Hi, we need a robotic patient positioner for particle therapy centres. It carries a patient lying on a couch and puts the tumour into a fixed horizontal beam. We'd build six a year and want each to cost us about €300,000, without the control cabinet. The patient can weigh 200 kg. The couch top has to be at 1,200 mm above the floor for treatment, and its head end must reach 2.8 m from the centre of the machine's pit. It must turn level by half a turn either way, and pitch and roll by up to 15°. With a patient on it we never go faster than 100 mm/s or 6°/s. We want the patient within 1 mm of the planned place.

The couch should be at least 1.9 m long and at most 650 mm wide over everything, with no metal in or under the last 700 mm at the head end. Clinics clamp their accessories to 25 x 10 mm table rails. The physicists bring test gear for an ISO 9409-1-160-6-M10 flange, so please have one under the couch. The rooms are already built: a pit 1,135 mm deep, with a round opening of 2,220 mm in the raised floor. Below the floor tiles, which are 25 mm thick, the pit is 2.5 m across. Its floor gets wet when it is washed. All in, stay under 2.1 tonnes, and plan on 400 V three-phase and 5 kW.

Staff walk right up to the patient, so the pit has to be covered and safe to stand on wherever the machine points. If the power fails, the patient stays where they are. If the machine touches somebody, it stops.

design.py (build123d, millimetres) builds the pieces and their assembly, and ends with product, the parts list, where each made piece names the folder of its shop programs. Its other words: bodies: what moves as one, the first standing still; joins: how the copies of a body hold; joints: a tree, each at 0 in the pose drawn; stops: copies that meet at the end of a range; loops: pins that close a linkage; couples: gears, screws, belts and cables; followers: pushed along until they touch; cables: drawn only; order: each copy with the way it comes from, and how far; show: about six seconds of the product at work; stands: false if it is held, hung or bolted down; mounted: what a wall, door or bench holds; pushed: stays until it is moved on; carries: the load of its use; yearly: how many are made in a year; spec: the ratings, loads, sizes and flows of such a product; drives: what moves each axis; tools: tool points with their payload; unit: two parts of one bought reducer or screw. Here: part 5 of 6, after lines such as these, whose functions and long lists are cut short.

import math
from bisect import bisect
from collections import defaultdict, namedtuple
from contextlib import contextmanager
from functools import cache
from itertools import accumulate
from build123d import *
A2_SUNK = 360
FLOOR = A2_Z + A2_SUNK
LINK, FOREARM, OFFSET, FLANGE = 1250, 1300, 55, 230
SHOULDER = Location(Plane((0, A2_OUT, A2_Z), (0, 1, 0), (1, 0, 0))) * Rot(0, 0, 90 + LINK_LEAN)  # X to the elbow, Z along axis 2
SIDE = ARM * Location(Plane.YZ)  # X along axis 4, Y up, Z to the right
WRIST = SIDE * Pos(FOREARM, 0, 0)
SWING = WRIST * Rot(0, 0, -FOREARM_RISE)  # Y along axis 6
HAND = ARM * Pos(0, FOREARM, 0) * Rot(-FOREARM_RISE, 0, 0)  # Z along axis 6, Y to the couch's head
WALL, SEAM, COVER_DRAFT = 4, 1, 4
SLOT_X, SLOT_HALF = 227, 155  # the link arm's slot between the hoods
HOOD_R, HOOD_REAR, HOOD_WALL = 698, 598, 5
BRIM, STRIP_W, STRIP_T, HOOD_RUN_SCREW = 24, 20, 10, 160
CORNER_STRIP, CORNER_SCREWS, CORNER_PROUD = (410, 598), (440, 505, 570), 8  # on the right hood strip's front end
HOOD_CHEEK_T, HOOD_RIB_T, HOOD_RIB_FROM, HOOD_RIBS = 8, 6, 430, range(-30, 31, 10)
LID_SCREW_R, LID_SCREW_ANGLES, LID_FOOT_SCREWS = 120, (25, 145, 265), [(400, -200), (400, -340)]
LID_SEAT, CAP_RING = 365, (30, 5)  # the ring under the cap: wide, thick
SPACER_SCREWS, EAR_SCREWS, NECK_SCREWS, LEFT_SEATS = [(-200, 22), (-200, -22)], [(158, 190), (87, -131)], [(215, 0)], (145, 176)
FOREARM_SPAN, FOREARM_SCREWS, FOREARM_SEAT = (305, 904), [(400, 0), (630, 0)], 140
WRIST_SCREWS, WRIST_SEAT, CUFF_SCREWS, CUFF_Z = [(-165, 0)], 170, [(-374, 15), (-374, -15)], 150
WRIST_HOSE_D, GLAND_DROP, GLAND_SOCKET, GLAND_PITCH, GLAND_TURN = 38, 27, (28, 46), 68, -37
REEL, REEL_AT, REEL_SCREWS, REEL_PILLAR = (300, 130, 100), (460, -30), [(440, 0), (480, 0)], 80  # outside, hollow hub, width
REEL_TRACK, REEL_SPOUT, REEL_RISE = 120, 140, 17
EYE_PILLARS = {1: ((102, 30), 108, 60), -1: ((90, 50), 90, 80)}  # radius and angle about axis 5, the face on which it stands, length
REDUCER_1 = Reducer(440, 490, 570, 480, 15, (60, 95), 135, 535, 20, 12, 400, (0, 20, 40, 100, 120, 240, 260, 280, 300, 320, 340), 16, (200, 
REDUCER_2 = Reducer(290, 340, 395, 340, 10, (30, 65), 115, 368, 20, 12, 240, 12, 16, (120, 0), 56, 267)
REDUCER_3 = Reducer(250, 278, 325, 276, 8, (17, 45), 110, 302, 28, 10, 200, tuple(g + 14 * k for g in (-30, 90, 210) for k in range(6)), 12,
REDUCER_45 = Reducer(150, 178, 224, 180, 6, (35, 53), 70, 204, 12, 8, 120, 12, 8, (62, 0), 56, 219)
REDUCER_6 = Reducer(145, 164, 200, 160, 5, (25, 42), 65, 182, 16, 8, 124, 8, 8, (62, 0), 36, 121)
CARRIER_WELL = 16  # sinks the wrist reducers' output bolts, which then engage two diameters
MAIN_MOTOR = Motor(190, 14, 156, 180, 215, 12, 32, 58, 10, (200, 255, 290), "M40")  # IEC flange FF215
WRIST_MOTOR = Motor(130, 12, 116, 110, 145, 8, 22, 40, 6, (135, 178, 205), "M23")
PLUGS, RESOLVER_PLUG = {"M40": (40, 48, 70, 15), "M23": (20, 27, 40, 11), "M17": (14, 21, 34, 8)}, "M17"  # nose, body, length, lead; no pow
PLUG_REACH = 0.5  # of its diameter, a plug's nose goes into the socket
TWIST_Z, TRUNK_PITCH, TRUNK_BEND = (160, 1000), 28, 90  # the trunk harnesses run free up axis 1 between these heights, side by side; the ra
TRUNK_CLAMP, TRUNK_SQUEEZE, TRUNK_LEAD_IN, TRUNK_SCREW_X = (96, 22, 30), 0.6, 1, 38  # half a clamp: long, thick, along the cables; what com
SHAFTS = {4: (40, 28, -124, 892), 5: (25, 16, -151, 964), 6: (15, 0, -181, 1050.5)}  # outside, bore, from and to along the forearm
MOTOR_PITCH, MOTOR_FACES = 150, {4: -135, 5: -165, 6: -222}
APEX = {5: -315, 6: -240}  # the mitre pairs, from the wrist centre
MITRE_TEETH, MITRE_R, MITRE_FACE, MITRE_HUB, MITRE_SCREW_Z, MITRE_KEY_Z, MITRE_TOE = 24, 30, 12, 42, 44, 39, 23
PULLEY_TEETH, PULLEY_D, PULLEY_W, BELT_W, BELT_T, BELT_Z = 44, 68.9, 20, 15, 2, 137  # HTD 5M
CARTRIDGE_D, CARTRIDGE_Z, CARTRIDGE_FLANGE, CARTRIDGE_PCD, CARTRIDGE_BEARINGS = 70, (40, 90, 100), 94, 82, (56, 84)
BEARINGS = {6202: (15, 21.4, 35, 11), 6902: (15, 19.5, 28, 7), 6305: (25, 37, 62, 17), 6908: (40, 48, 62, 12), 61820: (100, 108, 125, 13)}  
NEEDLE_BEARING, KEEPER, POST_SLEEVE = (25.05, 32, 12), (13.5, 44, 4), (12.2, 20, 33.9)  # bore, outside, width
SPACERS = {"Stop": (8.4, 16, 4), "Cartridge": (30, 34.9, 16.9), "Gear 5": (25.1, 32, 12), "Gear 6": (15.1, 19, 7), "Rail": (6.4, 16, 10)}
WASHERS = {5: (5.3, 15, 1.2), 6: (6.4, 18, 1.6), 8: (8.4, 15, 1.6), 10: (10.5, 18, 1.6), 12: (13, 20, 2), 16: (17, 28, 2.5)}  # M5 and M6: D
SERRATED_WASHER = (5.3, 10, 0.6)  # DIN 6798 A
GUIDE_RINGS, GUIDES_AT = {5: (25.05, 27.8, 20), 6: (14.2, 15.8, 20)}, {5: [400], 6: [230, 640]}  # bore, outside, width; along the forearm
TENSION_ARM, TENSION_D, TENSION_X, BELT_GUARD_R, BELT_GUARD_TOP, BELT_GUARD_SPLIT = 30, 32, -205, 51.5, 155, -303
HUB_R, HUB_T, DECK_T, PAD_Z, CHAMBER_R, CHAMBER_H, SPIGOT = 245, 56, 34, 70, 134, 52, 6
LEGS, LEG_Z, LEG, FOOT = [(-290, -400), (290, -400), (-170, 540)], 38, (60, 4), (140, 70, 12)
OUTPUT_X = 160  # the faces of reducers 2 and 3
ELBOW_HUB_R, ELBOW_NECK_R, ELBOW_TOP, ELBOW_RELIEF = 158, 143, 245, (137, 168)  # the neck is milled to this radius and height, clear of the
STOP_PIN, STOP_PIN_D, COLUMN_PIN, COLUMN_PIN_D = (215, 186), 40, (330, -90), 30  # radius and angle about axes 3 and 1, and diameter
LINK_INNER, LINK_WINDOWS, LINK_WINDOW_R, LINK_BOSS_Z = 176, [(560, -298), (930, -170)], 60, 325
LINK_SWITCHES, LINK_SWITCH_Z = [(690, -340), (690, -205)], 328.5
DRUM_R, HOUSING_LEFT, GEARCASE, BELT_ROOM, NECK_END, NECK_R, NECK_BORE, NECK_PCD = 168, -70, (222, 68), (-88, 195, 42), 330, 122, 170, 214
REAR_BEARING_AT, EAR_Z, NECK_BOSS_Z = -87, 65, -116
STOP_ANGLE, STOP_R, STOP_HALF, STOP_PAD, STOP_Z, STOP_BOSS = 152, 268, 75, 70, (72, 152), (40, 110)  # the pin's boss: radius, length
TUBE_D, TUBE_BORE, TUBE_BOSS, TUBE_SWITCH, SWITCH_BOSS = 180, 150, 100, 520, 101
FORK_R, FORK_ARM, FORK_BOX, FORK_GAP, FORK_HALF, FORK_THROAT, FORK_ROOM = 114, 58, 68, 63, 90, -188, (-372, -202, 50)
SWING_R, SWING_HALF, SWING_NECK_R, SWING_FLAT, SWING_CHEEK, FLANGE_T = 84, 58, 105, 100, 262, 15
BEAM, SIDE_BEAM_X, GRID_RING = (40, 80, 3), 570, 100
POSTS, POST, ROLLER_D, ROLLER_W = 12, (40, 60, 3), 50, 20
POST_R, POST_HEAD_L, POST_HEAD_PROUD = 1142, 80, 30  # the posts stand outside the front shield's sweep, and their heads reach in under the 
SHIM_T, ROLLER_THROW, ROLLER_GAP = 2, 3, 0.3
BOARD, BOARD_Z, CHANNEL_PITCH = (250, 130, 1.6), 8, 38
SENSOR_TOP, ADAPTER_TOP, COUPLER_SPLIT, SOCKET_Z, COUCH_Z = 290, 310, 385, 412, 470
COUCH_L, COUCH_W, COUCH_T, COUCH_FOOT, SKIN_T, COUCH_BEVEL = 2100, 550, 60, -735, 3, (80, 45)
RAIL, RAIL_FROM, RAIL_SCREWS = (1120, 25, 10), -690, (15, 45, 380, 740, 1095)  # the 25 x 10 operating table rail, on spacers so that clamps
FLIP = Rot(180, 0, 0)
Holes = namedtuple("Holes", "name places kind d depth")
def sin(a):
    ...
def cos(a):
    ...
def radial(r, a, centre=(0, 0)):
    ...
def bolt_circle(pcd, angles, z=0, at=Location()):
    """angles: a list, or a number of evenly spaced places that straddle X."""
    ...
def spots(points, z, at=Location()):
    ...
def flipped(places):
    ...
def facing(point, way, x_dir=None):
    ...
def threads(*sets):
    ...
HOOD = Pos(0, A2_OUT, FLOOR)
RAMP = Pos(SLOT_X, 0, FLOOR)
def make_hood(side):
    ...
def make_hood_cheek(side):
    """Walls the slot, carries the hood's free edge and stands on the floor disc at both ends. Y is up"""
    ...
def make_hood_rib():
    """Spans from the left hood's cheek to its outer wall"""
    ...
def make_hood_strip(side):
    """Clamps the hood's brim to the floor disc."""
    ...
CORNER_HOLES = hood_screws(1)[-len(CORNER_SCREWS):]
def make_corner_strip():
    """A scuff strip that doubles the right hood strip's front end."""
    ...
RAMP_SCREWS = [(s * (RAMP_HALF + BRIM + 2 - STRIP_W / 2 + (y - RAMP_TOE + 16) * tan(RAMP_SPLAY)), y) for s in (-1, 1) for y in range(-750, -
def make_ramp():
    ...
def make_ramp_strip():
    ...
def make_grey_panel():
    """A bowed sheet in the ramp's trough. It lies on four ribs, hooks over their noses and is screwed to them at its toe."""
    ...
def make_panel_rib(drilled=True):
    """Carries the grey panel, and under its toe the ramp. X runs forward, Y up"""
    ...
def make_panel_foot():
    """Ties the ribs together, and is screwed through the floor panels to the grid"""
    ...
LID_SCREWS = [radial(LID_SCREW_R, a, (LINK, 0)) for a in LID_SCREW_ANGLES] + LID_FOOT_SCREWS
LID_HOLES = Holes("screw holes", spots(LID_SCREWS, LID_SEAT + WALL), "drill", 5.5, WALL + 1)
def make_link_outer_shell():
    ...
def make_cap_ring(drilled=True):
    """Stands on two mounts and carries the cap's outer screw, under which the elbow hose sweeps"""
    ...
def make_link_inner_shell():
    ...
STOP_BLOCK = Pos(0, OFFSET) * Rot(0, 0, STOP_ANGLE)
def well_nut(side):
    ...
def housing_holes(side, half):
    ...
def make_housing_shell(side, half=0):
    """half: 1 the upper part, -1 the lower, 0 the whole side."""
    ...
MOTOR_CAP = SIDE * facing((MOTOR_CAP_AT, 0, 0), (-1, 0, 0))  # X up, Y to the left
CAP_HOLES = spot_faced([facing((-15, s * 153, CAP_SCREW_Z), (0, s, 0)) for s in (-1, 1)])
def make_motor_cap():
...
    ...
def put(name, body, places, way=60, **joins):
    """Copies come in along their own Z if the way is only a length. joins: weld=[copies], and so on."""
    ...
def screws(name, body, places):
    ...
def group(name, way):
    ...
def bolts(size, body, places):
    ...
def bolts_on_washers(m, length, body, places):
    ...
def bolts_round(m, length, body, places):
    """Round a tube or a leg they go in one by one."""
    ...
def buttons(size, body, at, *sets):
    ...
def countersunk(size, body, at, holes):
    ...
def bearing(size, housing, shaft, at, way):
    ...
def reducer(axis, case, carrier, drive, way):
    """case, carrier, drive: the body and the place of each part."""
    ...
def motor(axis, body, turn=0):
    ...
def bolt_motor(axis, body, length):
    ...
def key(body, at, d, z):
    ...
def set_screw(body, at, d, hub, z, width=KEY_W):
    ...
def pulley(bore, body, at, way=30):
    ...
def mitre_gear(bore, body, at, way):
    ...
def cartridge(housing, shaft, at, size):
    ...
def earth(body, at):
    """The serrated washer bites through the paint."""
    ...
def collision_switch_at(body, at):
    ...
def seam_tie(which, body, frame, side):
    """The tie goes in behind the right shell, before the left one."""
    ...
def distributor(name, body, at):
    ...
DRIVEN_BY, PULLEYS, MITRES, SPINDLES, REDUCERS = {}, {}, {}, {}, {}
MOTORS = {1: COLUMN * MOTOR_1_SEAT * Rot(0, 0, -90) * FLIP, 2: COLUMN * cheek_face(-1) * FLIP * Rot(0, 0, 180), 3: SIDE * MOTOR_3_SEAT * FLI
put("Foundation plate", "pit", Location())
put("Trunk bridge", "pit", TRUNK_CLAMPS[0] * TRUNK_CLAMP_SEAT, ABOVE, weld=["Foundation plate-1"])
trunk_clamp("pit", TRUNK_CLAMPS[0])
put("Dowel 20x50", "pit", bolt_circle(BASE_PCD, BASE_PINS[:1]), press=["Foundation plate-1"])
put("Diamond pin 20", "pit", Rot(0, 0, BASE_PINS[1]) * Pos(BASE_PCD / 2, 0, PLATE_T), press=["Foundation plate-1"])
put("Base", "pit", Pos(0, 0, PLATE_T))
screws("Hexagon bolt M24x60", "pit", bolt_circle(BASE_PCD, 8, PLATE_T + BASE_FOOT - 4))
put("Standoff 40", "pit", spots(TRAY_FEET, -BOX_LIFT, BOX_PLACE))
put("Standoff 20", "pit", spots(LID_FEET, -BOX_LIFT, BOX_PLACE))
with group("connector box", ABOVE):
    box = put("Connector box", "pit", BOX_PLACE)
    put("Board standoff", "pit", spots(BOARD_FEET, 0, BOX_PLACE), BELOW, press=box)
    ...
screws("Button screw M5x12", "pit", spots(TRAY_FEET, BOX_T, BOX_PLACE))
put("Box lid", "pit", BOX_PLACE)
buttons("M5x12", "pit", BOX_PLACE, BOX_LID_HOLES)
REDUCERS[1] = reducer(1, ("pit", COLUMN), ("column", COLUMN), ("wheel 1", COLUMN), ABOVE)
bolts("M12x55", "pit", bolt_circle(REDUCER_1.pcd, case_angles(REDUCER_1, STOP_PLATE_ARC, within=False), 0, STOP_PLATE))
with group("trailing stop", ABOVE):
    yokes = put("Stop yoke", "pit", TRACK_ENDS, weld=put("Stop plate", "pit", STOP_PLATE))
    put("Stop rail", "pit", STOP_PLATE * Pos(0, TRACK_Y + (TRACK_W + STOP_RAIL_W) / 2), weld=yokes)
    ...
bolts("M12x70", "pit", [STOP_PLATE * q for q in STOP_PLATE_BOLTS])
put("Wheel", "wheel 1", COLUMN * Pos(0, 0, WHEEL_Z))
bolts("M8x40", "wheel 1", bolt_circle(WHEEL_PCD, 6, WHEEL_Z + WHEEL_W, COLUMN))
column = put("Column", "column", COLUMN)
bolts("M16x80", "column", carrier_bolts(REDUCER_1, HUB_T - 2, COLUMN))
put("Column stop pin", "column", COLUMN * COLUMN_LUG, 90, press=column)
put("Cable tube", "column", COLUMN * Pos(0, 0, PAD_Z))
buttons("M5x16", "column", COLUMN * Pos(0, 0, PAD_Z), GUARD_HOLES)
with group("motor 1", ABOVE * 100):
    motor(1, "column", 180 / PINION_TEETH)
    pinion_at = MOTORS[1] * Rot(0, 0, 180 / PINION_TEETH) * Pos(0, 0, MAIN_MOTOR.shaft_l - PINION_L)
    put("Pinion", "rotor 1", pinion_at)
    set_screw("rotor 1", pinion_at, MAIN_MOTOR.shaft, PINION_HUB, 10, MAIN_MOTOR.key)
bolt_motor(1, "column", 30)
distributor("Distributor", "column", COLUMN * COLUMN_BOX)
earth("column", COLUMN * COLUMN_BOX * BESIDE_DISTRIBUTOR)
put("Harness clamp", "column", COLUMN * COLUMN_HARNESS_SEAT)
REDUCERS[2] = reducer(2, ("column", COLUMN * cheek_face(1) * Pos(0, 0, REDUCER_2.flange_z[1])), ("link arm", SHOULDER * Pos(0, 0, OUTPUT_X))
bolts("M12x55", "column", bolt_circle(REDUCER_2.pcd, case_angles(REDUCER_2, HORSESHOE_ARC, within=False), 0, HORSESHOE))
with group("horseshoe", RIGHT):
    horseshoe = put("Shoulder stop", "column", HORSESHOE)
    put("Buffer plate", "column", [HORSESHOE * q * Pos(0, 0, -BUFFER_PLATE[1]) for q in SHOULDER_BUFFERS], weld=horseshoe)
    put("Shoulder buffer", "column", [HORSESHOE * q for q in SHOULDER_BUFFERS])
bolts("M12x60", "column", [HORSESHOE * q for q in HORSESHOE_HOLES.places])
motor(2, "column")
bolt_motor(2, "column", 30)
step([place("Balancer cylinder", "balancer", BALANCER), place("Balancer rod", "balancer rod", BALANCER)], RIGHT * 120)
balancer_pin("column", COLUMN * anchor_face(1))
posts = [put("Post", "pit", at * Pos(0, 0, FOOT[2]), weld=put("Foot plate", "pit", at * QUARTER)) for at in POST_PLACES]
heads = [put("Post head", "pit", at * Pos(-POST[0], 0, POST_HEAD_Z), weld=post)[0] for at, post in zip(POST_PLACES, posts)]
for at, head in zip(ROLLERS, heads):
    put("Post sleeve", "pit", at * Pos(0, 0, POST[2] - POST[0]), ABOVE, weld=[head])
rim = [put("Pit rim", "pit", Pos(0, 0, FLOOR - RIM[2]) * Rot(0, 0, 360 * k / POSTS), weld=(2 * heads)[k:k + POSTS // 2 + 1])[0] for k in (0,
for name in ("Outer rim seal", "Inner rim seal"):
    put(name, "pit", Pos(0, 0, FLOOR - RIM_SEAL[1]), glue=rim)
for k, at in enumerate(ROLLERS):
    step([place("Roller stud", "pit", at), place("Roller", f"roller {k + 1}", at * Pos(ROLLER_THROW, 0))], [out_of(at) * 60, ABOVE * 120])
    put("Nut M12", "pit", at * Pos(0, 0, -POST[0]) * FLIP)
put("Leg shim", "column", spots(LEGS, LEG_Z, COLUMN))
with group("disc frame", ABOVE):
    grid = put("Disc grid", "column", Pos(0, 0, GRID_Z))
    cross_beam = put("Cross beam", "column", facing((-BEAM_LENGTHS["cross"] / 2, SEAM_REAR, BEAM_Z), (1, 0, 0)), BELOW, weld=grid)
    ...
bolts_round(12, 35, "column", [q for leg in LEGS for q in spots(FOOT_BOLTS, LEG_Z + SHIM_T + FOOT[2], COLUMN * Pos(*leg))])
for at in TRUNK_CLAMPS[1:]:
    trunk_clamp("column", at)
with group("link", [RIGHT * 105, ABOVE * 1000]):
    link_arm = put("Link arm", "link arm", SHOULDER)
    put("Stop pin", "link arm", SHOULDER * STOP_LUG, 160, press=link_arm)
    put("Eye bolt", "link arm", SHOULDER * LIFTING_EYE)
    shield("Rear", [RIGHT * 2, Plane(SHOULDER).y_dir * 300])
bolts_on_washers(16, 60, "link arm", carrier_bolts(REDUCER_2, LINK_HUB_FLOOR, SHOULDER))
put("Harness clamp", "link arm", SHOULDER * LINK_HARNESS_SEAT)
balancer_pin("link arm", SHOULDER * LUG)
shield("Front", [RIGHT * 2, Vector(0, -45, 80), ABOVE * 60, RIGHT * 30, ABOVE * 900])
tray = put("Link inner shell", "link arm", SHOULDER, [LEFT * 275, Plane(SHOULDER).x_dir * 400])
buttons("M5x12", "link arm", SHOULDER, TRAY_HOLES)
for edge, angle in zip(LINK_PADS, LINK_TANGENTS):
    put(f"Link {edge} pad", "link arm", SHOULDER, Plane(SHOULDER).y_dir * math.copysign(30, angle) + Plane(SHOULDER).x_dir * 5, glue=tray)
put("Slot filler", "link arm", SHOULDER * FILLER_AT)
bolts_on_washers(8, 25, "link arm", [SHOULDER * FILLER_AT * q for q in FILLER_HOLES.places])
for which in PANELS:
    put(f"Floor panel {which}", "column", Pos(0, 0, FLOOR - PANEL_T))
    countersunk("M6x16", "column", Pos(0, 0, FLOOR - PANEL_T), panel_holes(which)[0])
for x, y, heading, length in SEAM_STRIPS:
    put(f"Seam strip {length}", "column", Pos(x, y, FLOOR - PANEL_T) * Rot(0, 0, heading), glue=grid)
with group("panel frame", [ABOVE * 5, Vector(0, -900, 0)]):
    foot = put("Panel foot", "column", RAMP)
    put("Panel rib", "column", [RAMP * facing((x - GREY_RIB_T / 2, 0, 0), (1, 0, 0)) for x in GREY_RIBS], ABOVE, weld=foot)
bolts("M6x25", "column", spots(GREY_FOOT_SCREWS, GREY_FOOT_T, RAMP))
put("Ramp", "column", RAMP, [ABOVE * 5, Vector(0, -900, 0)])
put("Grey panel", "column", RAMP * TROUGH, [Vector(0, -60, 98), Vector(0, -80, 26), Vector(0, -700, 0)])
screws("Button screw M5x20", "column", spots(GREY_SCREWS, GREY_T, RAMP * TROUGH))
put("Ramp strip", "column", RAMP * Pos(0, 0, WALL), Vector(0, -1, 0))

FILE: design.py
# ---- The forearm is built and covered on the bench
with group("forearm", [LEFT * 120, ABOVE * 600]):
    # Axis 3
    arm_housing = put("Arm housing", "forearm", SIDE)
    REDUCERS[3] = reducer(3, ("forearm", SIDE * Pos(0, OFFSET, OUTPUT_X)), ("link arm", SHOULDER * ELBOW_FACE), ("rotor 3", SIDE * Pos(0, OFFSET, OUTPUT_X)), RIGHT)
    bolts("M10x50", "forearm", bolt_circle(REDUCER_3.pcd, case_angles(REDUCER_3, STOP_ARC, FOLD_ARC, within=False), -REDUCER_3.flange_z[0], PLACES["Reducer 3 case"][0]))
    put("Stop spacer", "forearm", spots(STOP_BOLTS, STOP_SEAT, SIDE * STOP_BLOCK))
    stop_block = put("Stop block", "forearm", SIDE * STOP_BLOCK, 90)
    bolts("M10x60", "forearm", [SIDE * STOP_BLOCK * q for q in STOP_FOOT_BOLTS])
    bolts("M8x70", "forearm", spots(STOP_BOLTS, STOP_HEADS_Z, SIDE * STOP_BLOCK))
    put("Buffer", "forearm", SIDE * STOP_BLOCK * STOP_BUFFER, 20, glue=stop_block)
    motor(3, "forearm")
    bolt_motor(3, "forearm", 30)
    put("Forearm tube", "forearm", SIDE, AHEAD)
    bolts_round(12, 50, "forearm", bolt_circle(NECK_PCD, 12, TUBE_FLANGES[0], SIDE * NECK_FACE))
    distributor("Distributor", "forearm", SIDE * ARM_BOX)
    earth("forearm", SIDE * ARM_BOX * BESIDE_DISTRIBUTOR)
    put("Elbow hose clip", "forearm", SIDE * ELBOW_CLIP)

    # Wrist, with its three shafts one inside the other
    with group("wrist", AHEAD * 1100):
        fork = put("Wrist fork", "wrist", WRIST)
        put("Small buffer", "wrist", [WRIST * q for q in WRIST_BUFFERS], glue=fork)
        outer, inner = bearing(6305, "wrist", "shaft 5", WRIST * ROLL_SEAT, -AHEAD)
        JOINS.append([outer, *fork, "press"])
        REDUCERS[4] = reducer(4, ("forearm", WRIST * ROLL_SEAT), ("wrist", WRIST * ROLL_SEAT), ("shaft 4", WRIST * ROLL_SEAT), -AHEAD)
        bolts("M8x70", "wrist", flipped(carrier_bolts(REDUCER_45, CARRIER_WELL - REDUCER_45.length, WRIST * ROLL_SEAT)))
        for axis, body in ((5, "shaft 5"), (6, "rotor 6")):
            d, _, rear, front = SHAFTS[axis]
            at = SPINDLES[body] = WRIST * facing((APEX[axis], 0, 0), (-1, 0, 0))
            with group(f"shaft {axis}", AHEAD * (rear - front)):
                shaft = put(f"Drive shaft {axis}", body, SHAFT, press=[inner] * (axis == 5))
                if axis == 5:
                    for half in (SHAFT * Pos(0, 0, z) * Rot(0, 0, turn) for z in GUIDES_AT[5] for turn in (0, 180)):
                        put("Guide ring 5 half", body, half, Plane(half).y_dir, glue=shaft)
                else:
                    put("Guide ring 6", body, [SHAFT * Pos(0, 0, z) for z in GUIDES_AT[6]], "wound")
            if axis == 5:
                put("Gear 5 spacer", body, at * Pos(0, 0, CARTRIDGE_BEARINGS[0]), [AHEAD * 50, WRIST_UP * 110])
            else:
                put("Shaft circlip", body, at * Pos(0, 0, CARTRIDGE_BEARINGS[0]), [AHEAD * 50, WRIST_UP * 110], snap=shaft)
            key(body, SHAFT * QUARTER, d, SHAFT_KEYS[axis][1])
            mitre_gear(d, body, at, [AHEAD * 48, WRIST_UP * 110])
        put("Gear 6 spacer", "rotor 6", SPINDLES["rotor 6"] * Pos(0, 0, MITRE_TOE) * FLIP, [AHEAD * 20, WRIST_UP * 110])
        nose = WRIST * THROAT * Pos(0, 0, NOSE_BEARING_Z)
        with group("nose bearing", AHEAD * 90):
            holder = put("Nose holder", "wrist", WRIST * THROAT, press=fork)
            outer, inner = bearing(6902, "wrist", "rotor 6", nose, AHEAD * 90)
            JOINS.append([outer, *holder, "press"])
        put("Washer M6", "rotor 6", nose * Pos(0, 0, BEARINGS[6902][3]), 90)
        put("Cap screw M6x16", "rotor 6", nose * Pos(0, 0, BEARINGS[6902][3] + WASHERS[6][2]), 90)
        put("Blanking plug 30", "wrist", WRIST * THROAT * Pos(0, 0, NOSE_PROFILE[-1][1]), press=holder)
        put("Swing housing", "swing", SWING, WRIST_UP * 220)
        with group("trunnion", LEFT):  # its bearing is pressed on at the bench; a sleeve that clears the collar then presses the outer ring into the fork
            trunnion = put("Trunnion", "swing", SWING * FLIP)
            outer, inner = bearing(61820, "wrist", "swing", WRIST * FLIP * Pos(0, 0, FORK_HALF - 20), RIGHT)
        JOINS.extend([[outer, *fork, "press"], [*trunnion, inner, "press"]])
        cartridge("swing", "idler 6", SWING * FLIP, "M5x55")
        # The trunnion has set the axis; reducer 5 follows it within the play of its two seats.
        REDUCERS[5] = reducer(5, ("wrist", WRIST * BEND_FACE), ("swing", SWING * BEND_FACE), ("input 5", WRIST * BEND_FACE), RIGHT)
        bolts("M8x35", "wrist", flipped(case_bolts(REDUCER_45, -REDUCER_45.flange_z[1], WRIST * BEND_FACE)))
        bolts("M8x70", "swing", flipped(carrier_bolts(REDUCER_45, CARRIER_WELL - REDUCER_45.length, SWING * BEND_FACE)))
        cartridge("swing", "input 6", SWING * ALONG_Y, "M5x20")
        REDUCERS[6] = reducer(6, ("swing", SWING * TURN_FACE), ("couch", HAND * Pos(0, 0, FLANGE - FLANGE_T)), ("input 6", SWING * TURN_FACE), ABOVE)
        bolts("M8x35", "swing", case_bolts(REDUCER_6, -REDUCER_6.flange_z[0], SWING * TURN_FACE))
        with group("shaft 4", AHEAD * -1100):
            shaft = put("Drive shaft 4", "shaft 4", SHAFT)
            put("Needle bearing", "shaft 4", SHAFT * Pos(0, 0, SHAFTS[4][2]), -AHEAD, press=shaft)
            key("shaft 4", SHAFT * QUARTER, SHAFTS[4][0], SHAFT_KEYS[4][1])
        for axis, far in ((5, "input 5"), (6, "idler 6")):
            cartridge("wrist", f"cross shaft {axis}", WRIST * CROSS[axis], "M5x20")
            pulley(15, f"cross shaft {axis}", SPINDLES[f"cross shaft {axis}"] * Pos(0, 0, BELT_Z))
            pulley(15, far, SPINDLES.get(far, WRIST) * Pos(0, 0, BELT_Z))
            put(f"Wrist belt {axis}", "wrist", WRIST * CROSS[axis] * Pos(0, 0, BELT_Z), "wound")
            cheek = WRIST * BELT_SIDES[axis]
            step([place("Tension arm", "wrist", cheek * TENSION_PIVOT), place("Tension roller", f"tension roller {axis}", cheek * TENSION_PIVOT * Pos(TENSION_ARM, 0, TENSION_Z + 0.05))], out_of(cheek) * 70)
            bolts("M8x25", "wrist", cheek * TENSION_PIVOT * Pos(0, 0, 12))
            put(f"Belt guard {axis}", "wrist", cheek, 70)
            screws("Button screw M5x12", "wrist", spots(BELT_GUARD_SCREWS, FORK_HALF + 4, cheek))
        put("Belt guard end", "wrist", WRIST, 70, glue=["Belt guard 5-1"])
        put("Fork lid", "wrist", WRIST * FORK_TOP)
        buttons("M5x12", "wrist", WRIST * FORK_TOP, FORK_LID_HOLES)
    bolts_round(10, 50, "forearm", flipped(case_bolts(REDUCER_45, -TUBE_FLANGES[1], SIDE * TUBE_FACE, 15)))

    # Wrist motors behind the elbow
    outer, inner = bearing(6908, "forearm", "shaft 4", SHAFT * Pos(0, 0, REAR_BEARING_AT), AHEAD * -120)
    JOINS.extend([[outer, *arm_housing, "press"], [inner, "Drive shaft 4-1", "press"]])
    for at in (SIDE * q for q in RETAINERS):
        put("Washer M5", "forearm", at, [AHEAD * -20, Plane(at).x_dir * -6, AHEAD * -120])
        screws("Button screw M5x12", "forearm", at * Pos(0, 0, WASHERS[5][2]))
    for axis in (4, 5):
        d = SHAFTS[axis][0]
        put("Key", f"shaft {axis}", SHAFT * Pos(d / 2, 0, SHAFT_KEYS[axis][0]), [LEFT * 4, AHEAD * -200])
        pulley(d, f"shaft {axis}", SHAFT * Pos(0, 0, PULLEY_X[axis]), AHEAD * -100)
        put("Motor belt", "forearm", SHAFT * Pos(0, 0, PULLEY_X[axis]) * Rot(0, 0, math.copysign(90, MOTOR_Y[axis])), "wound")
        with group(f"motor {axis}", -AHEAD):
            motor(axis, "forearm")
            pulley(WRIST_MOTOR.shaft, f"rotor {axis}", SHAFT * Pos(0, MOTOR_Y[axis], PULLEY_X[axis]))
        bolt_motor(axis, "forearm", 30)
    put("Key", "rotor 6", SHAFT * Pos(SHAFTS[6][0] / 2, 0, SHAFT_KEYS[6][0]), [LEFT * 4, AHEAD * -300])
    put("Motor spacer", "forearm", SIDE * PADS[6])
    with group("motor 6", -AHEAD):
        motor(6, "forearm")
        put("Coupling sleeve", "rotor 6", MOTORS[6])
        set_screw("rotor 6", MOTORS[6], WRIST_MOTOR.shaft, 44, SLEEVE_SCREW_Z, WRIST_MOTOR.key)
    bolt_motor(6, "forearm", 90)
    put("Blanking plug 36", "forearm", [SIDE * q * Pos(0, 0, -2) for q in BELT_WINDOWS.places], press=arm_housing)
    put("Coil hose clip", "forearm", SIDE * TUBE_CLIP)
    put("Coil hose clip", "wrist", WRIST * FORK_CLIP)

    # Covers of the arm
    for side, hand in ((1, "Right"), (-1, "Left")):
        sideways = lambda points, z, at: [at * facing((x, y, side * z), (0, 0, side), (0, 1, 0)) for x, y in points]
        put("Standoff 80", "wrist", sideways(WRIST_SCREWS, FORK_HALF, WRIST))
        put("Rubber mount", "wrist", sideways(CUFF_SCREWS, FORK_HALF, WRIST))
        shell = put(f"{hand} wrist shell", "wrist", WRIST, RIGHT * side * 200)
        buttons("M5x12", "wrist", WRIST, side_holes(WRIST_SCREWS, WRIST_SEAT, side))
        buttons("M4x12", "wrist", WRIST, cuff_holes(side)[1])
        seam_tie("wrist", "wrist", WRIST, side)
        put(f"{hand} wrist pad", "wrist", WRIST, -WRIST_UP, glue=shell)
        put("Shell mount", "forearm", sideways(FOREARM_SCREWS, TUBE_BOSS, SIDE))
        collision_switch_at("forearm", *sideways([(TUBE_SWITCH, 0)], SWITCH_BOSS, SIDE))
        put("Rubber mount", "forearm", [SIDE * q for q in seam_mounts(side)])
        put(f"{hand} forearm shell", "forearm", SIDE, RIGHT * side * 200)
        buttons("M5x12", "forearm", SIDE, side_holes(FOREARM_SCREWS, FOREARM_SEAT, side))
        buttons("M4x12", "forearm", SIDE, seam_holes(side)[1])
    for side, name in ((1, "Hose clamp"), (-1, "Left hose clamp")):
        foot, length = WRIST * eye_foot(side), EYE_PILLARS[side][2]
        put(f"Pillar {length}", "wrist", foot * Pos(0, 0, -length), 110)
        put(name, "wrist", WRIST, RIGHT * side)
        put("Eye sleeve", "wrist", foot)
        bolts_on_washers(10, 20, "wrist", [foot * Pos(0, 0, EYE_FLOOR)])
    put("Forearm pad", "forearm", SIDE, -WRIST_UP, glue=["Left forearm shell-1"])
    put("Standoff 40", "forearm", spots(SPACER_SCREWS + EAR_SCREWS, EAR_Z, SIDE))
    put("Standoff 80", "forearm", flipped(spots(SPACER_SCREWS[:1], -WRIST_MOTOR.flange / 2, SIDE)))
    put("Standoff 60", "forearm", flipped(spots(NECK_SCREWS, NECK_BOSS_Z, SIDE)))
    for name, side, half in (("Upper housing shell", 1, 1), ("Lower housing shell", 1, -1), ("Left housing shell", -1, 0)):
        shell = put(name, "forearm", SIDE, RIGHT * side * 400)
        buttons("M5x12", "forearm", SIDE, *housing_holes(side, half)[half < 1:])
        if half < 1:
            put("Well nut", "forearm", SIDE * well_nut(side), snap=shell)
        if half > -1:
            seam_tie("housing", "forearm", SIDE, side)
            seam_tie("neck", "forearm", SIDE, side)
    put("Housing pad", "forearm", SIDE, -WRIST_UP, glue=["Left housing shell-1"])
    put(f"Pillar {REEL_PILLAR}", "forearm", flipped(spots(REEL_SCREWS, -TUBE_BOSS, SIDE)), 110)
    put("Hose reel", "forearm", SIDE * REEL_PLACE)
    bolts("M10x20", "forearm", [SIDE * REEL_PLACE * q for q in REEL_HOLES.places])
    put("Buffer", "forearm", SIDE * FOLD_STOP * FOLD_BUFFER, 20, glue=put("Fold stop", "forearm", SIDE * FOLD_STOP))
    bolts("M10x60", "forearm", [SIDE * FOLD_STOP * q for q in FOLD_HOLES.places])
    put("Motor cap", "forearm", MOTOR_CAP, 220)
    buttons("M4x12", "forearm", MOTOR_CAP, CAP_HOLES[1])
    put("Standoff 20", "forearm", [MOTORS[3] * q for q in resolver_holes(MAIN_MOTOR).places])
    put("Elbow motor cap", "forearm", ELBOW_CAP, 220)
    buttons("M5x12", "forearm", ELBOW_CAP, ELBOW_CAP_HOLES)
bolts_on_washers(12, 60, "link arm", carrier_bolts(REDUCER_3, ELBOW_WELL[1], SHOULDER * Pos(LINK, 0)))
put("Link hose clip", "link arm", SHOULDER * LINK_CLIP)
earth("link arm", SHOULDER * LINK_EARTH)
put("Standoff 75", "link arm", spots(LID_SCREWS[1:3], ELBOW_TOP, SHOULDER))
put("Shell mount", "link arm", spots(LID_SCREWS[1:3], LINK_BOSS_Z - CAP_RING[1], SHOULDER) + spots(LID_FOOT_SCREWS, LINK_BOSS_Z, SHOULDER))
for at in spots(LINK_SWITCHES, LINK_SWITCH_Z, SHOULDER):
    collision_switch_at("link arm", at * Rot(0, 0, 180))
lid_screws = [SHOULDER * q for q in LID_HOLES.places]
with group("link lid", [RIGHT * 40, ABOVE * 900]):
    put("Link outer shell", "link arm", SHOULDER)
    put("Cap ring", "link arm", SHOULDER * Pos(LINK, 0, LID_SEAT - CAP_RING[1]), LEFT)
    screws("Button screw M5x12", "link arm", lid_screws[0])
screws("Button screw M5x20", "link arm", lid_screws[1:3])
screws("Button screw M5x12", "link arm", lid_screws[3:])

# ---- Flange, load sensor, coupler and couch
with group("tool flange", ABOVE):
    put("Diamond pin 10", "couch", HAND * FLANGE_PIN, press=put("Tool flange", "couch", HAND))
bolts("M8x20", "couch", carrier_bolts(REDUCER_6, FLANGE - 9, HAND))
put("Load sensor", "couch", HAND)
bolts("M10x35", "couch", [HAND * q for q in iso_bolts(SENSOR_TOP - 38)])
with group("adapter", ABOVE * 170):
    adapter = put("Adapter plate", "couch", HAND)
    for face in (Pos(0, 0, SENSOR_TOP) * FLIP, Pos(0, 0, ADAPTER_TOP)):
        put("Diamond pin 10", "couch", HAND * Pos(*HEAD_DOWEL) * Rot(0, 0, HEAD_DOWEL_ANGLE) * face, press=adapter)
    put("Hose grommet", "couch", HAND * Pos(*LEAD_ENTRY, ADAPTER_TOP), snap=adapter)
    put("Hose gland", "couch", HAND * GLAND)
    buttons("M5x16", "couch", HAND * GLAND, GLAND_HOLES)
    put("Insert M3", "couch", [HAND * q for q in NECK_INSERTS.places], 20, press=put("Neck shroud", "couch", HAND, BELOW))
    buttons("M5x12", "couch", HAND, NECK_HOLES)
    buttons("M3x8", "couch", HAND, NECK_LAP_HOLES)
    put("Hose guard", "couch", HAND, BELOW)
    screws("Button screw M5x30", "couch", flipped(spots(GUARD_SCREWS, SENSOR_TOP - GUARD_T, HAND)))
    distributor("Sensor amplifier", "couch", HAND * AMPLIFIER)
bolts("M10x25", "couch", [HAND * q for q in iso_bolts(ADAPTER_TOP - 11, 30)])
step([place(f"Coupler {part}", "coupler lever" if part == "lever" else "couch", HAND) for part in ("head", "clevis", "lever", "rod")], ABOVE)
JOINS.append(["Coupler rod-1", "Coupler clevis-1", "press"])
bolts("M10x35", "couch", [HAND * q for q in iso_bolts(COUPLER_SPLIT - 57)])
for end, name in ((-1, "Rear shroud"), (1, "Front shroud")):
    put(name, "couch", HAND, [Vector(0, 45 if end > 0 else -200, 0), ABOVE * 120])
    screws("Button screw M5x12", "couch", spots(SHROUD_SCREWS[end], ADAPTER_TOP + 4, HAND))
with group("front box", ABOVE):
    put("Insert M5", "couch", flipped(spots(FRONT_BOX_SCREWS, ADAPTER_TOP, HAND)), press=put("Front box", "couch", HAND))
screws("Button screw M5x30", "couch", flipped(spots(FRONT_BOX_SCREWS, SENSOR_TOP, HAND)))
put("Coupler plate", "couch", HAND)
with group("socket", ABOVE):
    socket = put("Couch socket", "couch", HAND)
    put("Dowel 10x40", "couch", [HAND * q * Pos(0, 0, -SOCKET_HOLES[3].depth) for q in SOCKET_HOLES[3].places], press=socket)
    put("Diamond pin 10", "couch", HAND * SOCKET_PIN, press=socket)
bolts("M10x35", "couch", [HAND * q for q in iso_bolts(COUCH_Z - 38, 30)])
COUCH = HAND * Pos(0, 0, COUCH_Z)
with group("couch", ABOVE):
    shell = put("Couch shell", "couch", COUCH)
    underskin = put("Couch underskin", "couch", COUCH, BELOW, glue=shell)
    put("Couch skin", "couch", COUCH * Pos(0, 0, COUCH_SPLIT), glue=shell + put("Leg core", "couch", COUCH, glue=underskin) + put("Head core", "couch", COUCH, glue=underskin))
    put("Rail spacer", "couch", [COUCH * q for q in RAIL_THREADS.places])
    for side in (1, -1):
        at = COUCH * facing((side * (COUCH_W / 2 + SPACERS["Rail"][2]), RAIL_FROM + RAIL[0] / 2, RAIL_Z), (side, 0, 0))
        put("Side rail", "couch", at)
        countersunk("M6x35", "couch", at, RAIL_HOLES)
bolts_on_washers(10, 50, "couch", spots(COUCH_BOLTS, 30, COUCH))
put("Blanking plug 20", "couch", spots(COUCH_BOLTS, COUCH_T, COUCH), press=shell)

# ---- Hoods
HOOD_AXIS = HOOD * Pos(0, 0, -A2_SUNK)

for side, hand in ((1, "Right"), (-1, "Left")):
    with group(f"{hand.lower()} hood", RIGHT * side):
        hood = put(f"{hand} hood", "column", HOOD)
        hood_cheek = put(f"{hand} hood cheek", "column", HOOD_AXIS * facing((SLOT_X + side * SLOT_HALF, 0, 0), (side, 0, 0), (0, side, 0)), BELOW * 340, glue=hood)
        if side < 0:
            for at in (HOOD_AXIS * Rot(90 + a, 0, 0) * Pos(0, 0, -HOOD_RIB_T / 2) for a in HOOD_RIBS):
                put("Hood rib", "column", at, Plane(at).y_dir * -340, glue=hood + hood_cheek)
    put(f"{hand} hood strip", "column", HOOD * Pos(0, 0, HOOD_WALL), RIGHT * side)
for at in spots(HOOD_SCREWS[:-len(CORNER_SCREWS)], FLOOR + HOOD_WALL + STRIP_T) + spots(RAMP_SCREWS, WALL + STRIP_T, RAMP):
    screws("Button screw M5x20", "column", at)
put("Corner strip", "column", HOOD * Pos(0, 0, HOOD_WALL + STRIP_T), RIGHT)
screws("Button screw M5x30", "column", spots(CORNER_HOLES, HOOD_WALL + 2 * STRIP_T, HOOD))
put("Nose wiper", "column", Pos(0, 0, FLOOR), glue=put("Nose strip", "column", Pos(0, 0, FLOOR)))
screws("Button screw M5x16", "column", spots(NOSE_SCREWS, FLOOR + STRIP_T))
put("Panel latch", "column", spots(LATCHES, FLOOR))
screws("Countersunk screw M6x20", "column", spots(LATCHES, FLOOR + 6))


# ======== The product
COVER, CASTING, PANEL, FRAME, STEEL = "#e4e4dc paint", "#dcdcd2 paint", "#e8eaf4 paint", "#26282b paint", "blackened steel"
MAIN_SERVO = "AC servo motor 400 V 5.5 kW, 35 Nm to 1500 rpm, 3000 rpm at most, flange FF215, with 24 V 70 Nm spring brake, resolver, thermistor and shaft seal"
WRIST_SERVO = "AC servo motor 400 V 2.2 kW, 10.5 Nm to 2000 rpm, 3000 rpm at most, flange 130, with 24 V 20 Nm spring brake, resolver, thermistor and shaft seal"
COUNTERBALANCE = "hydropneumatic counterbalance cylinder 90/45, pulling 8 to 15 kN over 180 mm, with two nitrogen bottles and bushed eyes"
TENSIONER = "belt tensioner, arm 30, ball-bearing roller 32 x 18, clamped by its M8 screw"
COUPLER = "manual tool changer, size 230, with clocking pin and self-locking cam lever"
TRACK_ROLLER = f"track roller {ROLLER_D} x {ROLLER_W} with polyamide tyre, on an eccentric M12 stud"


def made(material, finish, *names):
    return {name: {"folder": name.lower().replace(" ", "_"), "material": material, "finish": finish} for name in names}


def bought(what, material, finish, grams, *holes, **more):
    return {"bought": what, "material": material, "finish": finish, "grams": grams, **({"threads": threads(*holes)} if holes else {}), **more}


def reducer_pieces(kind, axes, r, what, kilos):
    what = f"{what} cycloidal reducer {r.ratio}:1, case {r.flange}, with angular contact main bearings and lip seals"
    return {f"{kind} case": bought(what, "ductile iron", CASTING, 1000 * kilos[0], *[case_taps(r)] * (r is REDUCER_45)),
            f"{kind} carrier": bought(what, "steel C45", "steel", 1000 * kilos[1], *[carrier_taps(r)] * (r is not REDUCER_45)),
            **{f"Reducer {k} input": bought(what, "steel C45", "steel", 1000 * kilos[2], *[WHEEL_TAPS] * (k == 1)) for k in axes}}


def motor_pieces(kind, m, what, grams):
    tapped = [resolver_holes(m), *(Holes("socket thread", [at], "tap through", 40, PLUG_REACH * 40) for size, at in motor_sockets(m).items() if size == "M40")]
    return {f"{kind} {part}": bought(what, "steel C45", "steel" if part == "rotor" else "black paint", g, *tapped * (part == "resolver")) for part, g in zip(("stator", "rotor", "brake", "resolver"), grams)}


def hinge(name, on, at, moves=None, **more):
    return {"name": name, "type": "hinge", "on": on, "moves": moves or name, "at": at.position, "axis": out_of(at), **more}


def route(body, frame, *points):
    """Points of a cable's way; a point with six numbers also gives the direction there."""
    return [(body, (frame * Pos(*p[:3])).position, (frame * Pos(*p[3:])).position - frame.position if p[3:] else None) for p in points]


def cable(d, finish, *routes):
    way = [p for r in routes for p in r]
    chord = lambda k: (way[k + 1][1] - way[k][1]).normalized() if 0 <= k < len(way) - 1 else Vector()
    return {"d": d, "finish": finish, "through": [[body, p, (chord(k - 1) + chord(k) if along is None else along).normalized()] for k, (body, p, along) in enumerate(way)]}


def motor_leads(axis, body, frame, way):
    """The power and brake lead, and the resolver lead; way(s) gives the points of each, for s = -1 and 1."""
    sockets = motor_sockets(MAIN_MOTOR if axis < 4 else WRIST_MOTOR).items()
    return [cable(PLUGS[size][3], finish, route(body, frame, *way(s)), route(body, MOTORS[axis] * socket, (0, 0, PLUGS[size][2], 0, 0, -1))) for s, finish, (size, socket) in zip((-1, 1), (POWER, SIGNAL), sockets)]


def pad_lead(body, frame, hole, *points):
    """From a switching pad in through its shell."""
    return cable(5, BLACK, route(body, frame * hole, (0, 0, 0, 0, 0, -1), (0, 0, -8, 0, 0, -1)), route(body, frame, *points))


def clipped(body, which, copy=0):
    high = HOSE_CLIPS[which][1]
    return route(body, PLACES[f"{which} hose clip"][copy], (-12, 0, high, 1, 0, 0), (12, 0, high, 1, 0, 0))


def clamped(body, copy, side):
    return route(body, PLACES["Harness clamp"][copy], *((s * HARNESS_CLAMP[0] / 2, side * HARNESS_PITCH / 2, HARNESS_HIGH, 1, 0, 0) for s in (-1, 1)))


def through_axis_1(side):
    """A trunk harness from the connector box, up the axis and over its arch to the column's distributor."""
    x, far, grip = side * TRUNK_PITCH / 2, -2 * TRUNK_BEND, TRUNK_CLAMP[2]
    bend = lambda z, angles: [(x, *radial(TRUNK_BEND, a, (-TRUNK_BEND, z)), 0, -sin(a), cos(a)) for a in angles]
    return (route("pit", WORLD, (40 * side, -490, 110, 0, 1, 0), (40 * side, -300, 110, 0, 1, 0), *bend(TWIST_Z[0] - grip, range(-90, 1, 30)), (x, 0, TWIST_Z[0], 0, 0, 1)) +
            route("column", WORLD, (x, 0, TWIST_Z[1], 0, 0, 1), *bend(TWIST_Z[1] + grip, range(0, 181, 30)), (x, far, TWIST_Z[1], 0, 0, -1),
                  (20 * side - 70, far, 570, 0, 0, -1), (20 * side - 70, -225, 465, 0, -1, -1), (20 * side - 70, -360, 423, 0, -1, 0)))


def earth_lead(body, copy, *points):
    """The harness's earth core on its way to a lug; points are in the lug's frame."""
    return cable(5, "#9fbf2a plastic", route(body, PLACES["Earth lug"][copy], *points, (*LUG_BARREL, -1, 0, 0)))


def plain(value):
    if isinstance(value, dict):
        return {k: plain(v) for k, v in value.items()}
    return [plain(v) for v in value] if isinstance(value, (list, tuple, Vector)) else round(value, 6) if isinstance(value, float) else value


POWER, SIGNAL, BLACK, HOSE = "#e07818 plastic", "#2c8a4a plastic", "black rubber", "#66727e plastic"
WORLD = Location()
# The elbow hose has 685 free between its clips. It crosses axis 3 under the cap and sweeps round the hub's open end, so that it keeps its arch through the whole range.
ELBOW_HOSE = clipped("link arm", "Link") + route("link arm", SHOULDER, (1300, -22, 302), (1440, -72, 292)) + route("forearm", SIDE, (-60, 324, 234), (-44, 352, 110)) + clipped("forearm", "Elbow")
LINK_BRANCH = (930, -170, 278)  # where the earth core and the pads' leads leave the harnesses
# Between their clamps the harnesses have slack enough for axis 2, and too little to hang down to reducer 1 and its stop.
up_the_link = lambda side, off: (route("column", WORLD, (-40, off - 420, 444, 0, 0, 1), (off / 2, off / 2 - 340, 550 - off)) + clamped("column", 0, side) +
                                 route("column", WORLD, (310 + off, -off, 490 - off / 2)) + clamped("link arm", 1, side) + route("link arm", SHOULDER * Pos(-off / 2, -off, 0), (95, -70, 240), (200, -145, 240)) +
                                 route("link arm", SHOULDER * Pos(0, -off, 0), (350, -240, 245), (560, -298, 250), (820, -220, 245), LINK_BRANCH, (1040, -122, 298)) +
                                 ELBOW_HOSE + route("forearm", SIDE, (45, 312, off / 2 - 108), (150, 250, off - 55), (215, 150, off, 0, -1, 0)))
# The reel keeps the wrist hose drawn close round the wrist. It pays out 550 for axis 4, 250 for axis 5 and 790 for axis 6 at the ends of their ranges.
through_eye = lambda side: route("wrist", WRIST * EYES[side], *((0, 0, s * EYE[2] / 2, 0, 0, 1) for s in (-1, 1)))
WRIST_HOSE = (route("forearm", SIDE * REEL_PLACE * REEL_MOUTH, (0, 0, REEL_SPOUT, 0, 0, 1)) + through_eye(-1) + route("wrist", WRIST, (170, 105, -165), (283, 72, -45), (270, 30, 116), (212, 36, 167)) +
              through_eye(1) + route("couch", HAND, (174, 109, 193), (104, 177, 245)) + route("couch", HAND * GLAND * GLAND_MOUTH, *((0, 0, z, 0, 0, -1) for z in GLAND_SOCKET[::-1])))
# N m rated (motor x ratio x 0.7 to 0.85), N m peak (the drive's limit), degrees a second at 3000 rpm.
# With 200 kg on the level couch, axis 2 holds up to 6600 N m (2200 with its counterbalance), axis 3 5300 and axis 5 700.
# Stretched out backward, which is no treatment pose, axis 2 takes 8500 and the counterbalance adds up to 500: over rated, under peak and brake.
RATINGS = {1: (5700, 9800, 85), 2: (7900, 17500, 67), 3: (7400, 12000, 72), 4: (1880, 3000, 82), 5: (1880, 3000, 82), 6: (900, 1500, 148)}
LINKS = ["pit", "column", "link arm", "forearm", "wrist", "swing", "couch"]
AXES = {1: COLUMN, 2: SHOULDER * Pos(0, 0, OUTPUT_X), 3: SHOULDER * ELBOW_FACE, 4: WRIST * ROLL_SEAT, 5: WRIST, 6: HAND * Pos(0, 0, FLANGE - FLANGE_T)}
INPUTS = {1: ("wheel 1", REDUCER_1.ratio), 2: ("rotor 2", REDUCER_2.ratio), 3: ("rotor 3", -REDUCER_3.ratio), 4: ("shaft 4", REDUCER_45.ratio), 5: ("input 5", REDUCER_45.ratio), 6: ("input 6", REDUCER_6.ratio)}
STANDARDS = {"Cap screw": "ISO4762", "Button screw": "ISO7380", "Countersunk screw": "ISO10642", "Hexagon bolt": "ISO4017", "Set screw": "ISO4026", "Nut": "ISO4032", "Lock nut": "ISO4035", "Dowel": "ISO2338"}

if __name__ == "__main__":
    balancer_pin_piece = make_balancer_pin()
    foot_plate = make_foot_plate()
    post_piece = make_box_section(*POST, POST_L)
    post_head = make_box_section(*POST, POST_HEAD_L, POST_HOLE)
    trunk_clamp_piece = make_trunk_clamp()
    trunk_outrigger = make_trunk_outrigger()
    stop_yoke = make_stop_yoke()
    buffer_plate = make_buffer_plate()
    pit_rim = make_pit_rim()
    side_beam = make_box_section(*BEAM, BEAM_LENGTHS["side"])
    leg_piece = make_box_section(LEG[0], *LEG, LEG_L)
    panel_latch = make_panel_latch()
    hood_rib = make_hood_rib()
    shield_gusset = make_shield_gusset()
    bearing_cartridge = make_bearing_cartridge()
    mitre_shaft = make_mitre_shaft()
    side_rail = make_side_rail()
    wrist_reducer_case = make_reducer_case(REDUCER_45)
    wrist_reducer_carrier = make_reducer_carrier(REDUCER_45)
    main_motor_stator = make_motor_stator(MAIN_MOTOR)
    main_motor_rotor = make_motor_rotor(MAIN_MOTOR)
    main_motor_brake = make_motor_brake(MAIN_MOTOR)
    main_motor_resolver = make_motor_resolver(MAIN_MOTOR)
    wrist_motor_stator = make_motor_stator(WRIST_MOTOR)
    wrist_motor_rotor = make_motor_rotor(WRIST_MOTOR)
    wrist_motor_brake = make_motor_brake(WRIST_MOTOR)
    wrist_motor_resolver = make_motor_resolver(WRIST_MOTOR)
    pulley_bore_15 = make_pulley(15)
    pulley_bore_22 = make_pulley(22)
    mitre_gear_bore_15 = make_mitre_gear(15)
    motor_belt = make_belt(MOTOR_PITCH)
    bearing_6202_inner_ring = make_inner_ring(6202)
    bearing_6202_outer_ring = make_outer_ring(6202)
    keeper_washer = make_ring(*KEEPER)
    washer_m5 = make_ring(*WASHERS[5])
    washer_m8 = make_ring(*WASHERS[8])
    washer_m10 = make_ring(*WASHERS[10])
    washer_m12 = make_ring(*WASHERS[12])
    washer_m16 = make_ring(*WASHERS[16])
    serrated_washer = make_ring(*SERRATED_WASHER)
    guide_ring_6 = make_ring(*GUIDE_RINGS[6])
    guide_ring_5_half = make_half_ring(*GUIDE_RINGS[5])
    leg_shim = make_foot_plate(SHIM_T)
    stop_spacer = make_ring(*SPACERS["Stop"])
    cartridge_spacer = make_ring(*SPACERS["Cartridge"])
    rail_spacer = make_ring(*SPACERS["Rail"])
    tension_arm = make_tension_arm()
    tension_roller = make_tension_roller()
    earth_lug = make_earth_lug()
    blanking_plug_20 = make_blanking_plug(20)
    blanking_plug_36 = make_blanking_plug(36)
    panel_rib = make_panel_rib()
    shell_mount = make_rubber_mount(15, 40, 5)
    coil_hose_clip = make_hose_clip(*HOSE_CLIPS["Coil"])
    harness_clamp = make_harness_clamp()
    post_sleeve = make_ring(*POST_SLEEVE)
    eye_sleeve = make_ring(*EYE_SLEEVE)
    key_piece = make_key()
    circlip = make_circlip(CARTRIDGE_BORE, CLIP_GROOVE[0], 1.5)
    roller = make_roller()
    roller_stud = make_roller_stud()
    seam_strip_645 = make_seam_strip(645)
    distributor_piece = make_distributor()
    plug_m40 = make_plug("M40")
    plug_m23 = make_plug("M23")
    plug_m17 = make_plug("M17")
    collision_switch = make_collision_switch()
    buffer = make_buffer()
    small_buffer = make_small_buffer()
    base_buffer = make_base_buffer()
    buffer_nut = make_buffer_nut()
    shoulder_buffer = make_rubber_mount(*SHOULDER_BUFFER, False)
    rubber_mount = make_rubber_mount(15, 55, 4)
    well_nut_piece = make_well_nut()
    standoff_20 = make_standoff(20)
    standoff_40 = make_standoff(40)
    standoff_75 = make_standoff(75)
    pillar_80 = make_standoff(80, 10, PILLAR_STUD)
    standoff_80 = make_standoff(80)
    board_standoff = make_ring(3, 4.2, BOARD_Z)
    insert_m5 = make_insert(5)
    insert_m4 = make_insert(4)
    insert_m3 = make_insert(3, NECK_LAP_T)
    dowel_10x40 = make_dowel(10, 40)
    diamond_pin_10 = make_diamond_pin(10)
    nut_m5 = make_nut(5, 8, 4.7)
    lock_nut_m8 = make_nut(8, 13, 4)
    nut_m12 = make_nut(12, 18, 10.8)
    hexagon_bolt_m24x60 = make_hexagon_bolt(24, 60)
    set_screw_m5x6 = make_set_screw(5, 6)
    button_screw_m3x8 = make_button_screw(3, 8)
    button_screw_m4x12 = make_button_screw(4, 12)
    button_screw_m5x12 = make_button_screw(5, 12)
    button_screw_m5x16 = make_button_screw(5, 16)
    button_screw_m5x20 = make_button_screw(5, 20)
    button_screw_m5x30 = make_button_screw(5, 30)
    cap_screw_m5x20 = make_cap_screw(5, 20)
    cap_screw_m5x55 = make_cap_screw(5, 55)
    cap_screw_m6x25 = make_cap_screw(6, 25)
    cap_screw_m8x20 = make_cap_screw(8, 20)
    cap_screw_m8x25 = make_cap_screw(8, 25)
    cap_screw_m8x30 = make_cap_screw(8, 30)
    cap_screw_m8x35 = make_cap_screw(8, 35)
    cap_screw_m8x40 = make_cap_screw(8, 40)
    cap_screw_m8x70 = make_cap_screw(8, 70)
    cap_screw_m8x90 = make_cap_screw(8, 90)
    cap_screw_m10x20 = make_cap_screw(10, 20)
    cap_screw_m10x25 = make_cap_screw(10, 25)
    cap_screw_m10x35 = make_cap_screw(10, 35)
    cap_screw_m10x45 = make_cap_screw(10, 45)
    cap_screw_m10x50 = make_cap_screw(10, 50)
    cap_screw_m10x60 = make_cap_screw(10, 60)
    cap_screw_m12x25 = make_cap_screw(12, 25)
    cap_screw_m12x30 = make_cap_screw(12, 30)
    cap_screw_m12x35 = make_cap_screw(12, 35)
    cap_screw_m12x50 = make_cap_screw(12, 50)
    cap_screw_m12x55 = make_cap_screw(12, 55)
    cap_screw_m12x60 = make_cap_screw(12, 60)
    cap_screw_m12x70 = make_cap_screw(12, 70)
    cap_screw_m16x60 = make_cap_screw(16, 60)
    cap_screw_m16x80 = make_cap_screw(16, 80)
    countersunk_screw_m4x12 = make_countersunk_screw(4, 12)
    countersunk_screw_m6x16 = make_countersunk_screw(6, 16)
    countersunk_screw_m6x20 = make_countersunk_screw(6, 20)
    countersunk_screw_m6x35 = make_countersunk_screw(6, 35)
    assembly = Compound(children=[
        PLACES["Foundation plate"][0] * make_foundation_plate(),  # Foundation plate-1
        PLACES["Base"][0] * make_base(),  # Base-1
        PLACES["Connector box"][0] * make_connector_box(),  # Connector box-1
        PLACES["Box lid"][0] * make_box_lid(),  # Box lid-1
        PLACES["Resolver board"][0] * make_resolver_board(),  # Resolver board-1
        PLACES["Wheel"][0] * make_wheel(),  # Wheel-1
        PLACES["Pinion"][0] * make_pinion(),  # Pinion-1
        PLACES["Column"][0] * make_column(),  # Column-1
        PLACES["Cable tube"][0] * make_cable_tube(),  # Cable tube-1
        *[at * trunk_clamp_piece for at in PLACES["Trunk clamp"]],  # Trunk clamp
        PLACES["Trunk bridge"][0] * make_trunk_bridge(),  # Trunk bridge-1
        *[at * trunk_outrigger for at in PLACES["Trunk outrigger"]],  # Trunk outrigger
        PLACES["Column stop pin"][0] * make_stop_pin(COLUMN_PIN_D, DECK_T + SPIGOT),  # Column stop pin-1
        PLACES["Stop plate"][0] * make_stop_plate(),  # Stop plate-1
        PLACES["Stop rail"][0] * make_stop_rail(),  # Stop rail-1
        *[at * stop_yoke for at in PLACES["Stop yoke"]],  # Stop yoke
        PLACES["Pawl keeper"][0] * make_pawl_keeper(),  # Pawl keeper-1
        PLACES["Stop pawl"][0] * make_stop_pawl(),  # Stop pawl-1
        PLACES["Shoulder stop"][0] * make_shoulder_stop(),  # Shoulder stop-1
        *[at * buffer_plate for at in PLACES["Buffer plate"]],  # Buffer plate
        *[at * balancer_pin_piece for at in PLACES["Balancer pin"]],  # Balancer pin
        *[at * foot_plate for at in PLACES["Foot plate"]],  # Foot plate
        *[at * post_piece for at in PLACES["Post"]],  # Post
        *[at * post_head for at in PLACES["Post head"]],  # Post head
        *[at * pit_rim for at in PLACES["Pit rim"]],  # Pit rim

        PLACES["Disc grid"][0] * make_disc_grid(),  # Disc grid-1
        PLACES["Cross beam"][0] * make_box_section(*BEAM, BEAM_LENGTHS["cross"]),  # Cross beam-1
        *[at * side_beam for at in PLACES["Side beam"]],  # Side beam
        PLACES["Spine beam"][0] * make_box_section(*BEAM, BEAM_LENGTHS["spine"]),  # Spine beam-1
        *[at * leg_piece for at in PLACES["Leg"]],  # Leg
        PLACES["Floor panel rear left"][0] * make_floor_panel("rear left"),  # Floor panel rear left-1
        PLACES["Floor panel rear right"][0] * make_floor_panel("rear right"),  # Floor panel rear right-1
        PLACES["Floor panel middle left"][0] * make_floor_panel("middle left"),  # Floor panel middle left-1
        PLACES["Floor panel middle right"][0] * make_floor_panel("middle right"),  # Floor panel middle right-1
        PLACES["Floor panel front left"][0] * make_floor_panel("front left"),  # Floor panel front left-1
        PLACES["Floor panel front right"][0] * make_floor_panel("front right"),  # Floor panel front right-1
        *[at * panel_latch for at in PLACES["Panel latch"]],  # Panel latch
        PLACES["Right hood"][0] * make_hood(1),  # Right hood-1
        PLACES["Left hood"][0] * make_hood(-1),  # Left hood-1
        PLACES["Right hood cheek"][0] * make_hood_cheek(1),  # Right hood cheek-1
        PLACES["Left hood cheek"][0] * make_hood_cheek(-1),  # Left hood cheek-1
        *[at * hood_rib for at in PLACES["Hood rib"]],  # Hood rib
        PLACES["Right hood strip"][0] * make_hood_strip(1),  # Right hood strip-1
        PLACES["Left hood strip"][0] * make_hood_strip(-1),  # Left hood strip-1
        PLACES["Corner strip"][0] * make_corner_strip(),  # Corner strip-1
        PLACES["Ramp"][0] * make_ramp(),  # Ramp-1
        PLACES["Ramp strip"][0] * make_ramp_strip(),  # Ramp strip-1
        PLACES["Grey panel"][0] * make_grey_panel(),  # Grey panel-1
        PLACES["Panel foot"][0] * make_panel_foot(),  # Panel foot-1
        PLACES["Nose strip"][0] * make_nose_strip(),  # Nose strip-1
        PLACES["Nose wiper"][0] * make_nose_wiper(),  # Nose wiper-1
        PLACES["Link arm"][0] * make_link_arm(),  # Link arm-1
        PLACES["Stop pin"][0] * make_stop_pin(STOP_PIN_D, STOP_BOSS[1]),  # Stop pin-1
        PLACES["Front shield"][0] * make_shield("Front"),  # Front shield-1
        PLACES["Rear shield"][0] * make_shield("Rear"),  # Rear shield-1
        PLACES["Front shield rib"][0] * make_shield_rib("Front"),  # Front shield rib-1
        PLACES["Rear shield rib"][0] * make_shield_rib("Rear"),  # Rear shield rib-1
        *[at * shield_gusset for at in PLACES["Shield gusset"]],  # Shield gusset
        PLACES["Slot filler"][0] * make_slot_filler(),  # Slot filler-1
        PLACES["Link inner shell"][0] * make_link_inner_shell(),  # Link inner shell-1
        PLACES["Link outer shell"][0] * make_link_outer_shell(),  # Link outer shell-1
        PLACES["Cap ring"][0] * make_cap_ring(),  # Cap ring-1
        PLACES["Arm housing"][0] * make_arm_housing(),  # Arm housing-1
        PLACES["Stop block"][0] * make_stop_block(),  # Stop block-1
        PLACES["Fold stop"][0] * make_fold_stop(),  # Fold stop-1
        PLACES["Forearm tube"][0] * make_forearm_tube(),  # Forearm tube-1
        PLACES["Motor spacer"][0] * make_motor_spacer(),  # Motor spacer-1
        PLACES["Coupling sleeve"][0] * make_coupling_sleeve(),  # Coupling sleeve-1
        PLACES["Drive shaft 4"][0] * make_drive_shaft(4),  # Drive shaft 4-1
        PLACES["Drive shaft 5"][0] * make_drive_shaft(5),  # Drive shaft 5-1
        PLACES["Drive shaft 6"][0] * make_drive_shaft(6),  # Drive shaft 6-1
        PLACES["Upper housing shell"][0] * make_housing_shell(1, 1),  # Upper housing shell-1
        PLACES["Lower housing shell"][0] * make_housing_shell(1, -1),  # Lower housing shell-1
        PLACES["Left housing shell"][0] * make_housing_shell(-1),  # Left housing shell-1
        PLACES["Motor cap"][0] * make_motor_cap(),  # Motor cap-1
        PLACES["Elbow motor cap"][0] * make_elbow_motor_cap(),  # Elbow motor cap-1
        PLACES["Right forearm shell"][0] * make_forearm_shell(1),  # Right forearm shell-1
        PLACES["Left forearm shell"][0] * make_forearm_shell(-1),  # Left forearm shell-1
        PLACES["Wrist fork"][0] * make_wrist_fork(),  # Wrist fork-1
        PLACES["Fork lid"][0] * make_fork_lid(),  # Fork lid-1
        PLACES["Nose holder"][0] * make_nose_holder(),  # Nose holder-1
        PLACES["Wrist seam tie"][0] * make_seam_tie("wrist"),  # Wrist seam tie-1
        PLACES["Housing seam tie"][0] * make_seam_tie("housing"),  # Housing seam tie-1
        PLACES["Neck seam tie"][0] * make_seam_tie("neck"),  # Neck seam tie-1
        PLACES["Swing housing"][0] * make_swing_housing(),  # Swing housing-1
        PLACES["Trunnion"][0] * make_trunnion(),  # Trunnion-1
        *[at * bearing_cartridge for at in PLACES["Bearing cartridge"]],  # Bearing cartridge
        *[at * mitre_shaft for at in PLACES["Mitre shaft"]],  # Mitre shaft
        PLACES["Right wrist shell"][0] * make_wrist_shell(1),  # Right wrist shell-1
        PLACES["Left wrist shell"][0] * make_wrist_shell(-1),  # Left wrist shell-1
        PLACES["Hose clamp"][0] * make_hose_clamp(1),  # Hose clamp-1
        PLACES["Left hose clamp"][0] * make_hose_clamp(-1),  # Left hose clamp-1
        PLACES["Tool flange"][0] * make_tool_flange(),  # Tool flange-1
        PLACES["Adapter plate"][0] * make_adapter_plate(),  # Adapter plate-1
        PLACES["Neck shroud"][0] * make_neck_shroud(),  # Neck shroud-1
        PLACES["Rear shroud"][0] * make_coupler_shroud(-1),  # Rear shroud-1
        PLACES["Front shroud"][0] * make_coupler_shroud(1),  # Front shroud-1
        PLACES["Front box"][0] * make_front_box(),  # Front box-1
        PLACES["Hose guard"][0] * make_hose_guard(),  # Hose guard-1
        PLACES["Couch socket"][0] * make_couch_socket(),  # Couch socket-1
        PLACES["Couch shell"][0] * make_couch_shell(),  # Couch shell-1
        PLACES["Leg core"][0] * make_couch_core("leg"),  # Leg core-1
        PLACES["Head core"][0] * make_couch_core("head"),  # Head core-1
        PLACES["Couch skin"][0] * make_couch_skin(),  # Couch skin-1
        PLACES["Couch underskin"][0] * make_couch_underskin(),  # Couch underskin-1
        *[at * side_rail for at in PLACES["Side rail"]],  # Side rail
        PLACES["Reducer 1 case"][0] * make_reducer_case(REDUCER_1),  # Reducer 1 case-1
        PLACES["Reducer 1 carrier"][0] * make_reducer_carrier(REDUCER_1),  # Reducer 1 carrier-1
        PLACES["Reducer 2 case"][0] * make_reducer_case(REDUCER_2),  # Reducer 2 case-1
        PLACES["Reducer 2 carrier"][0] * make_reducer_carrier(REDUCER_2),  # Reducer 2 carrier-1
        PLACES["Reducer 3 case"][0] * make_reducer_case(REDUCER_3),  # Reducer 3 case-1
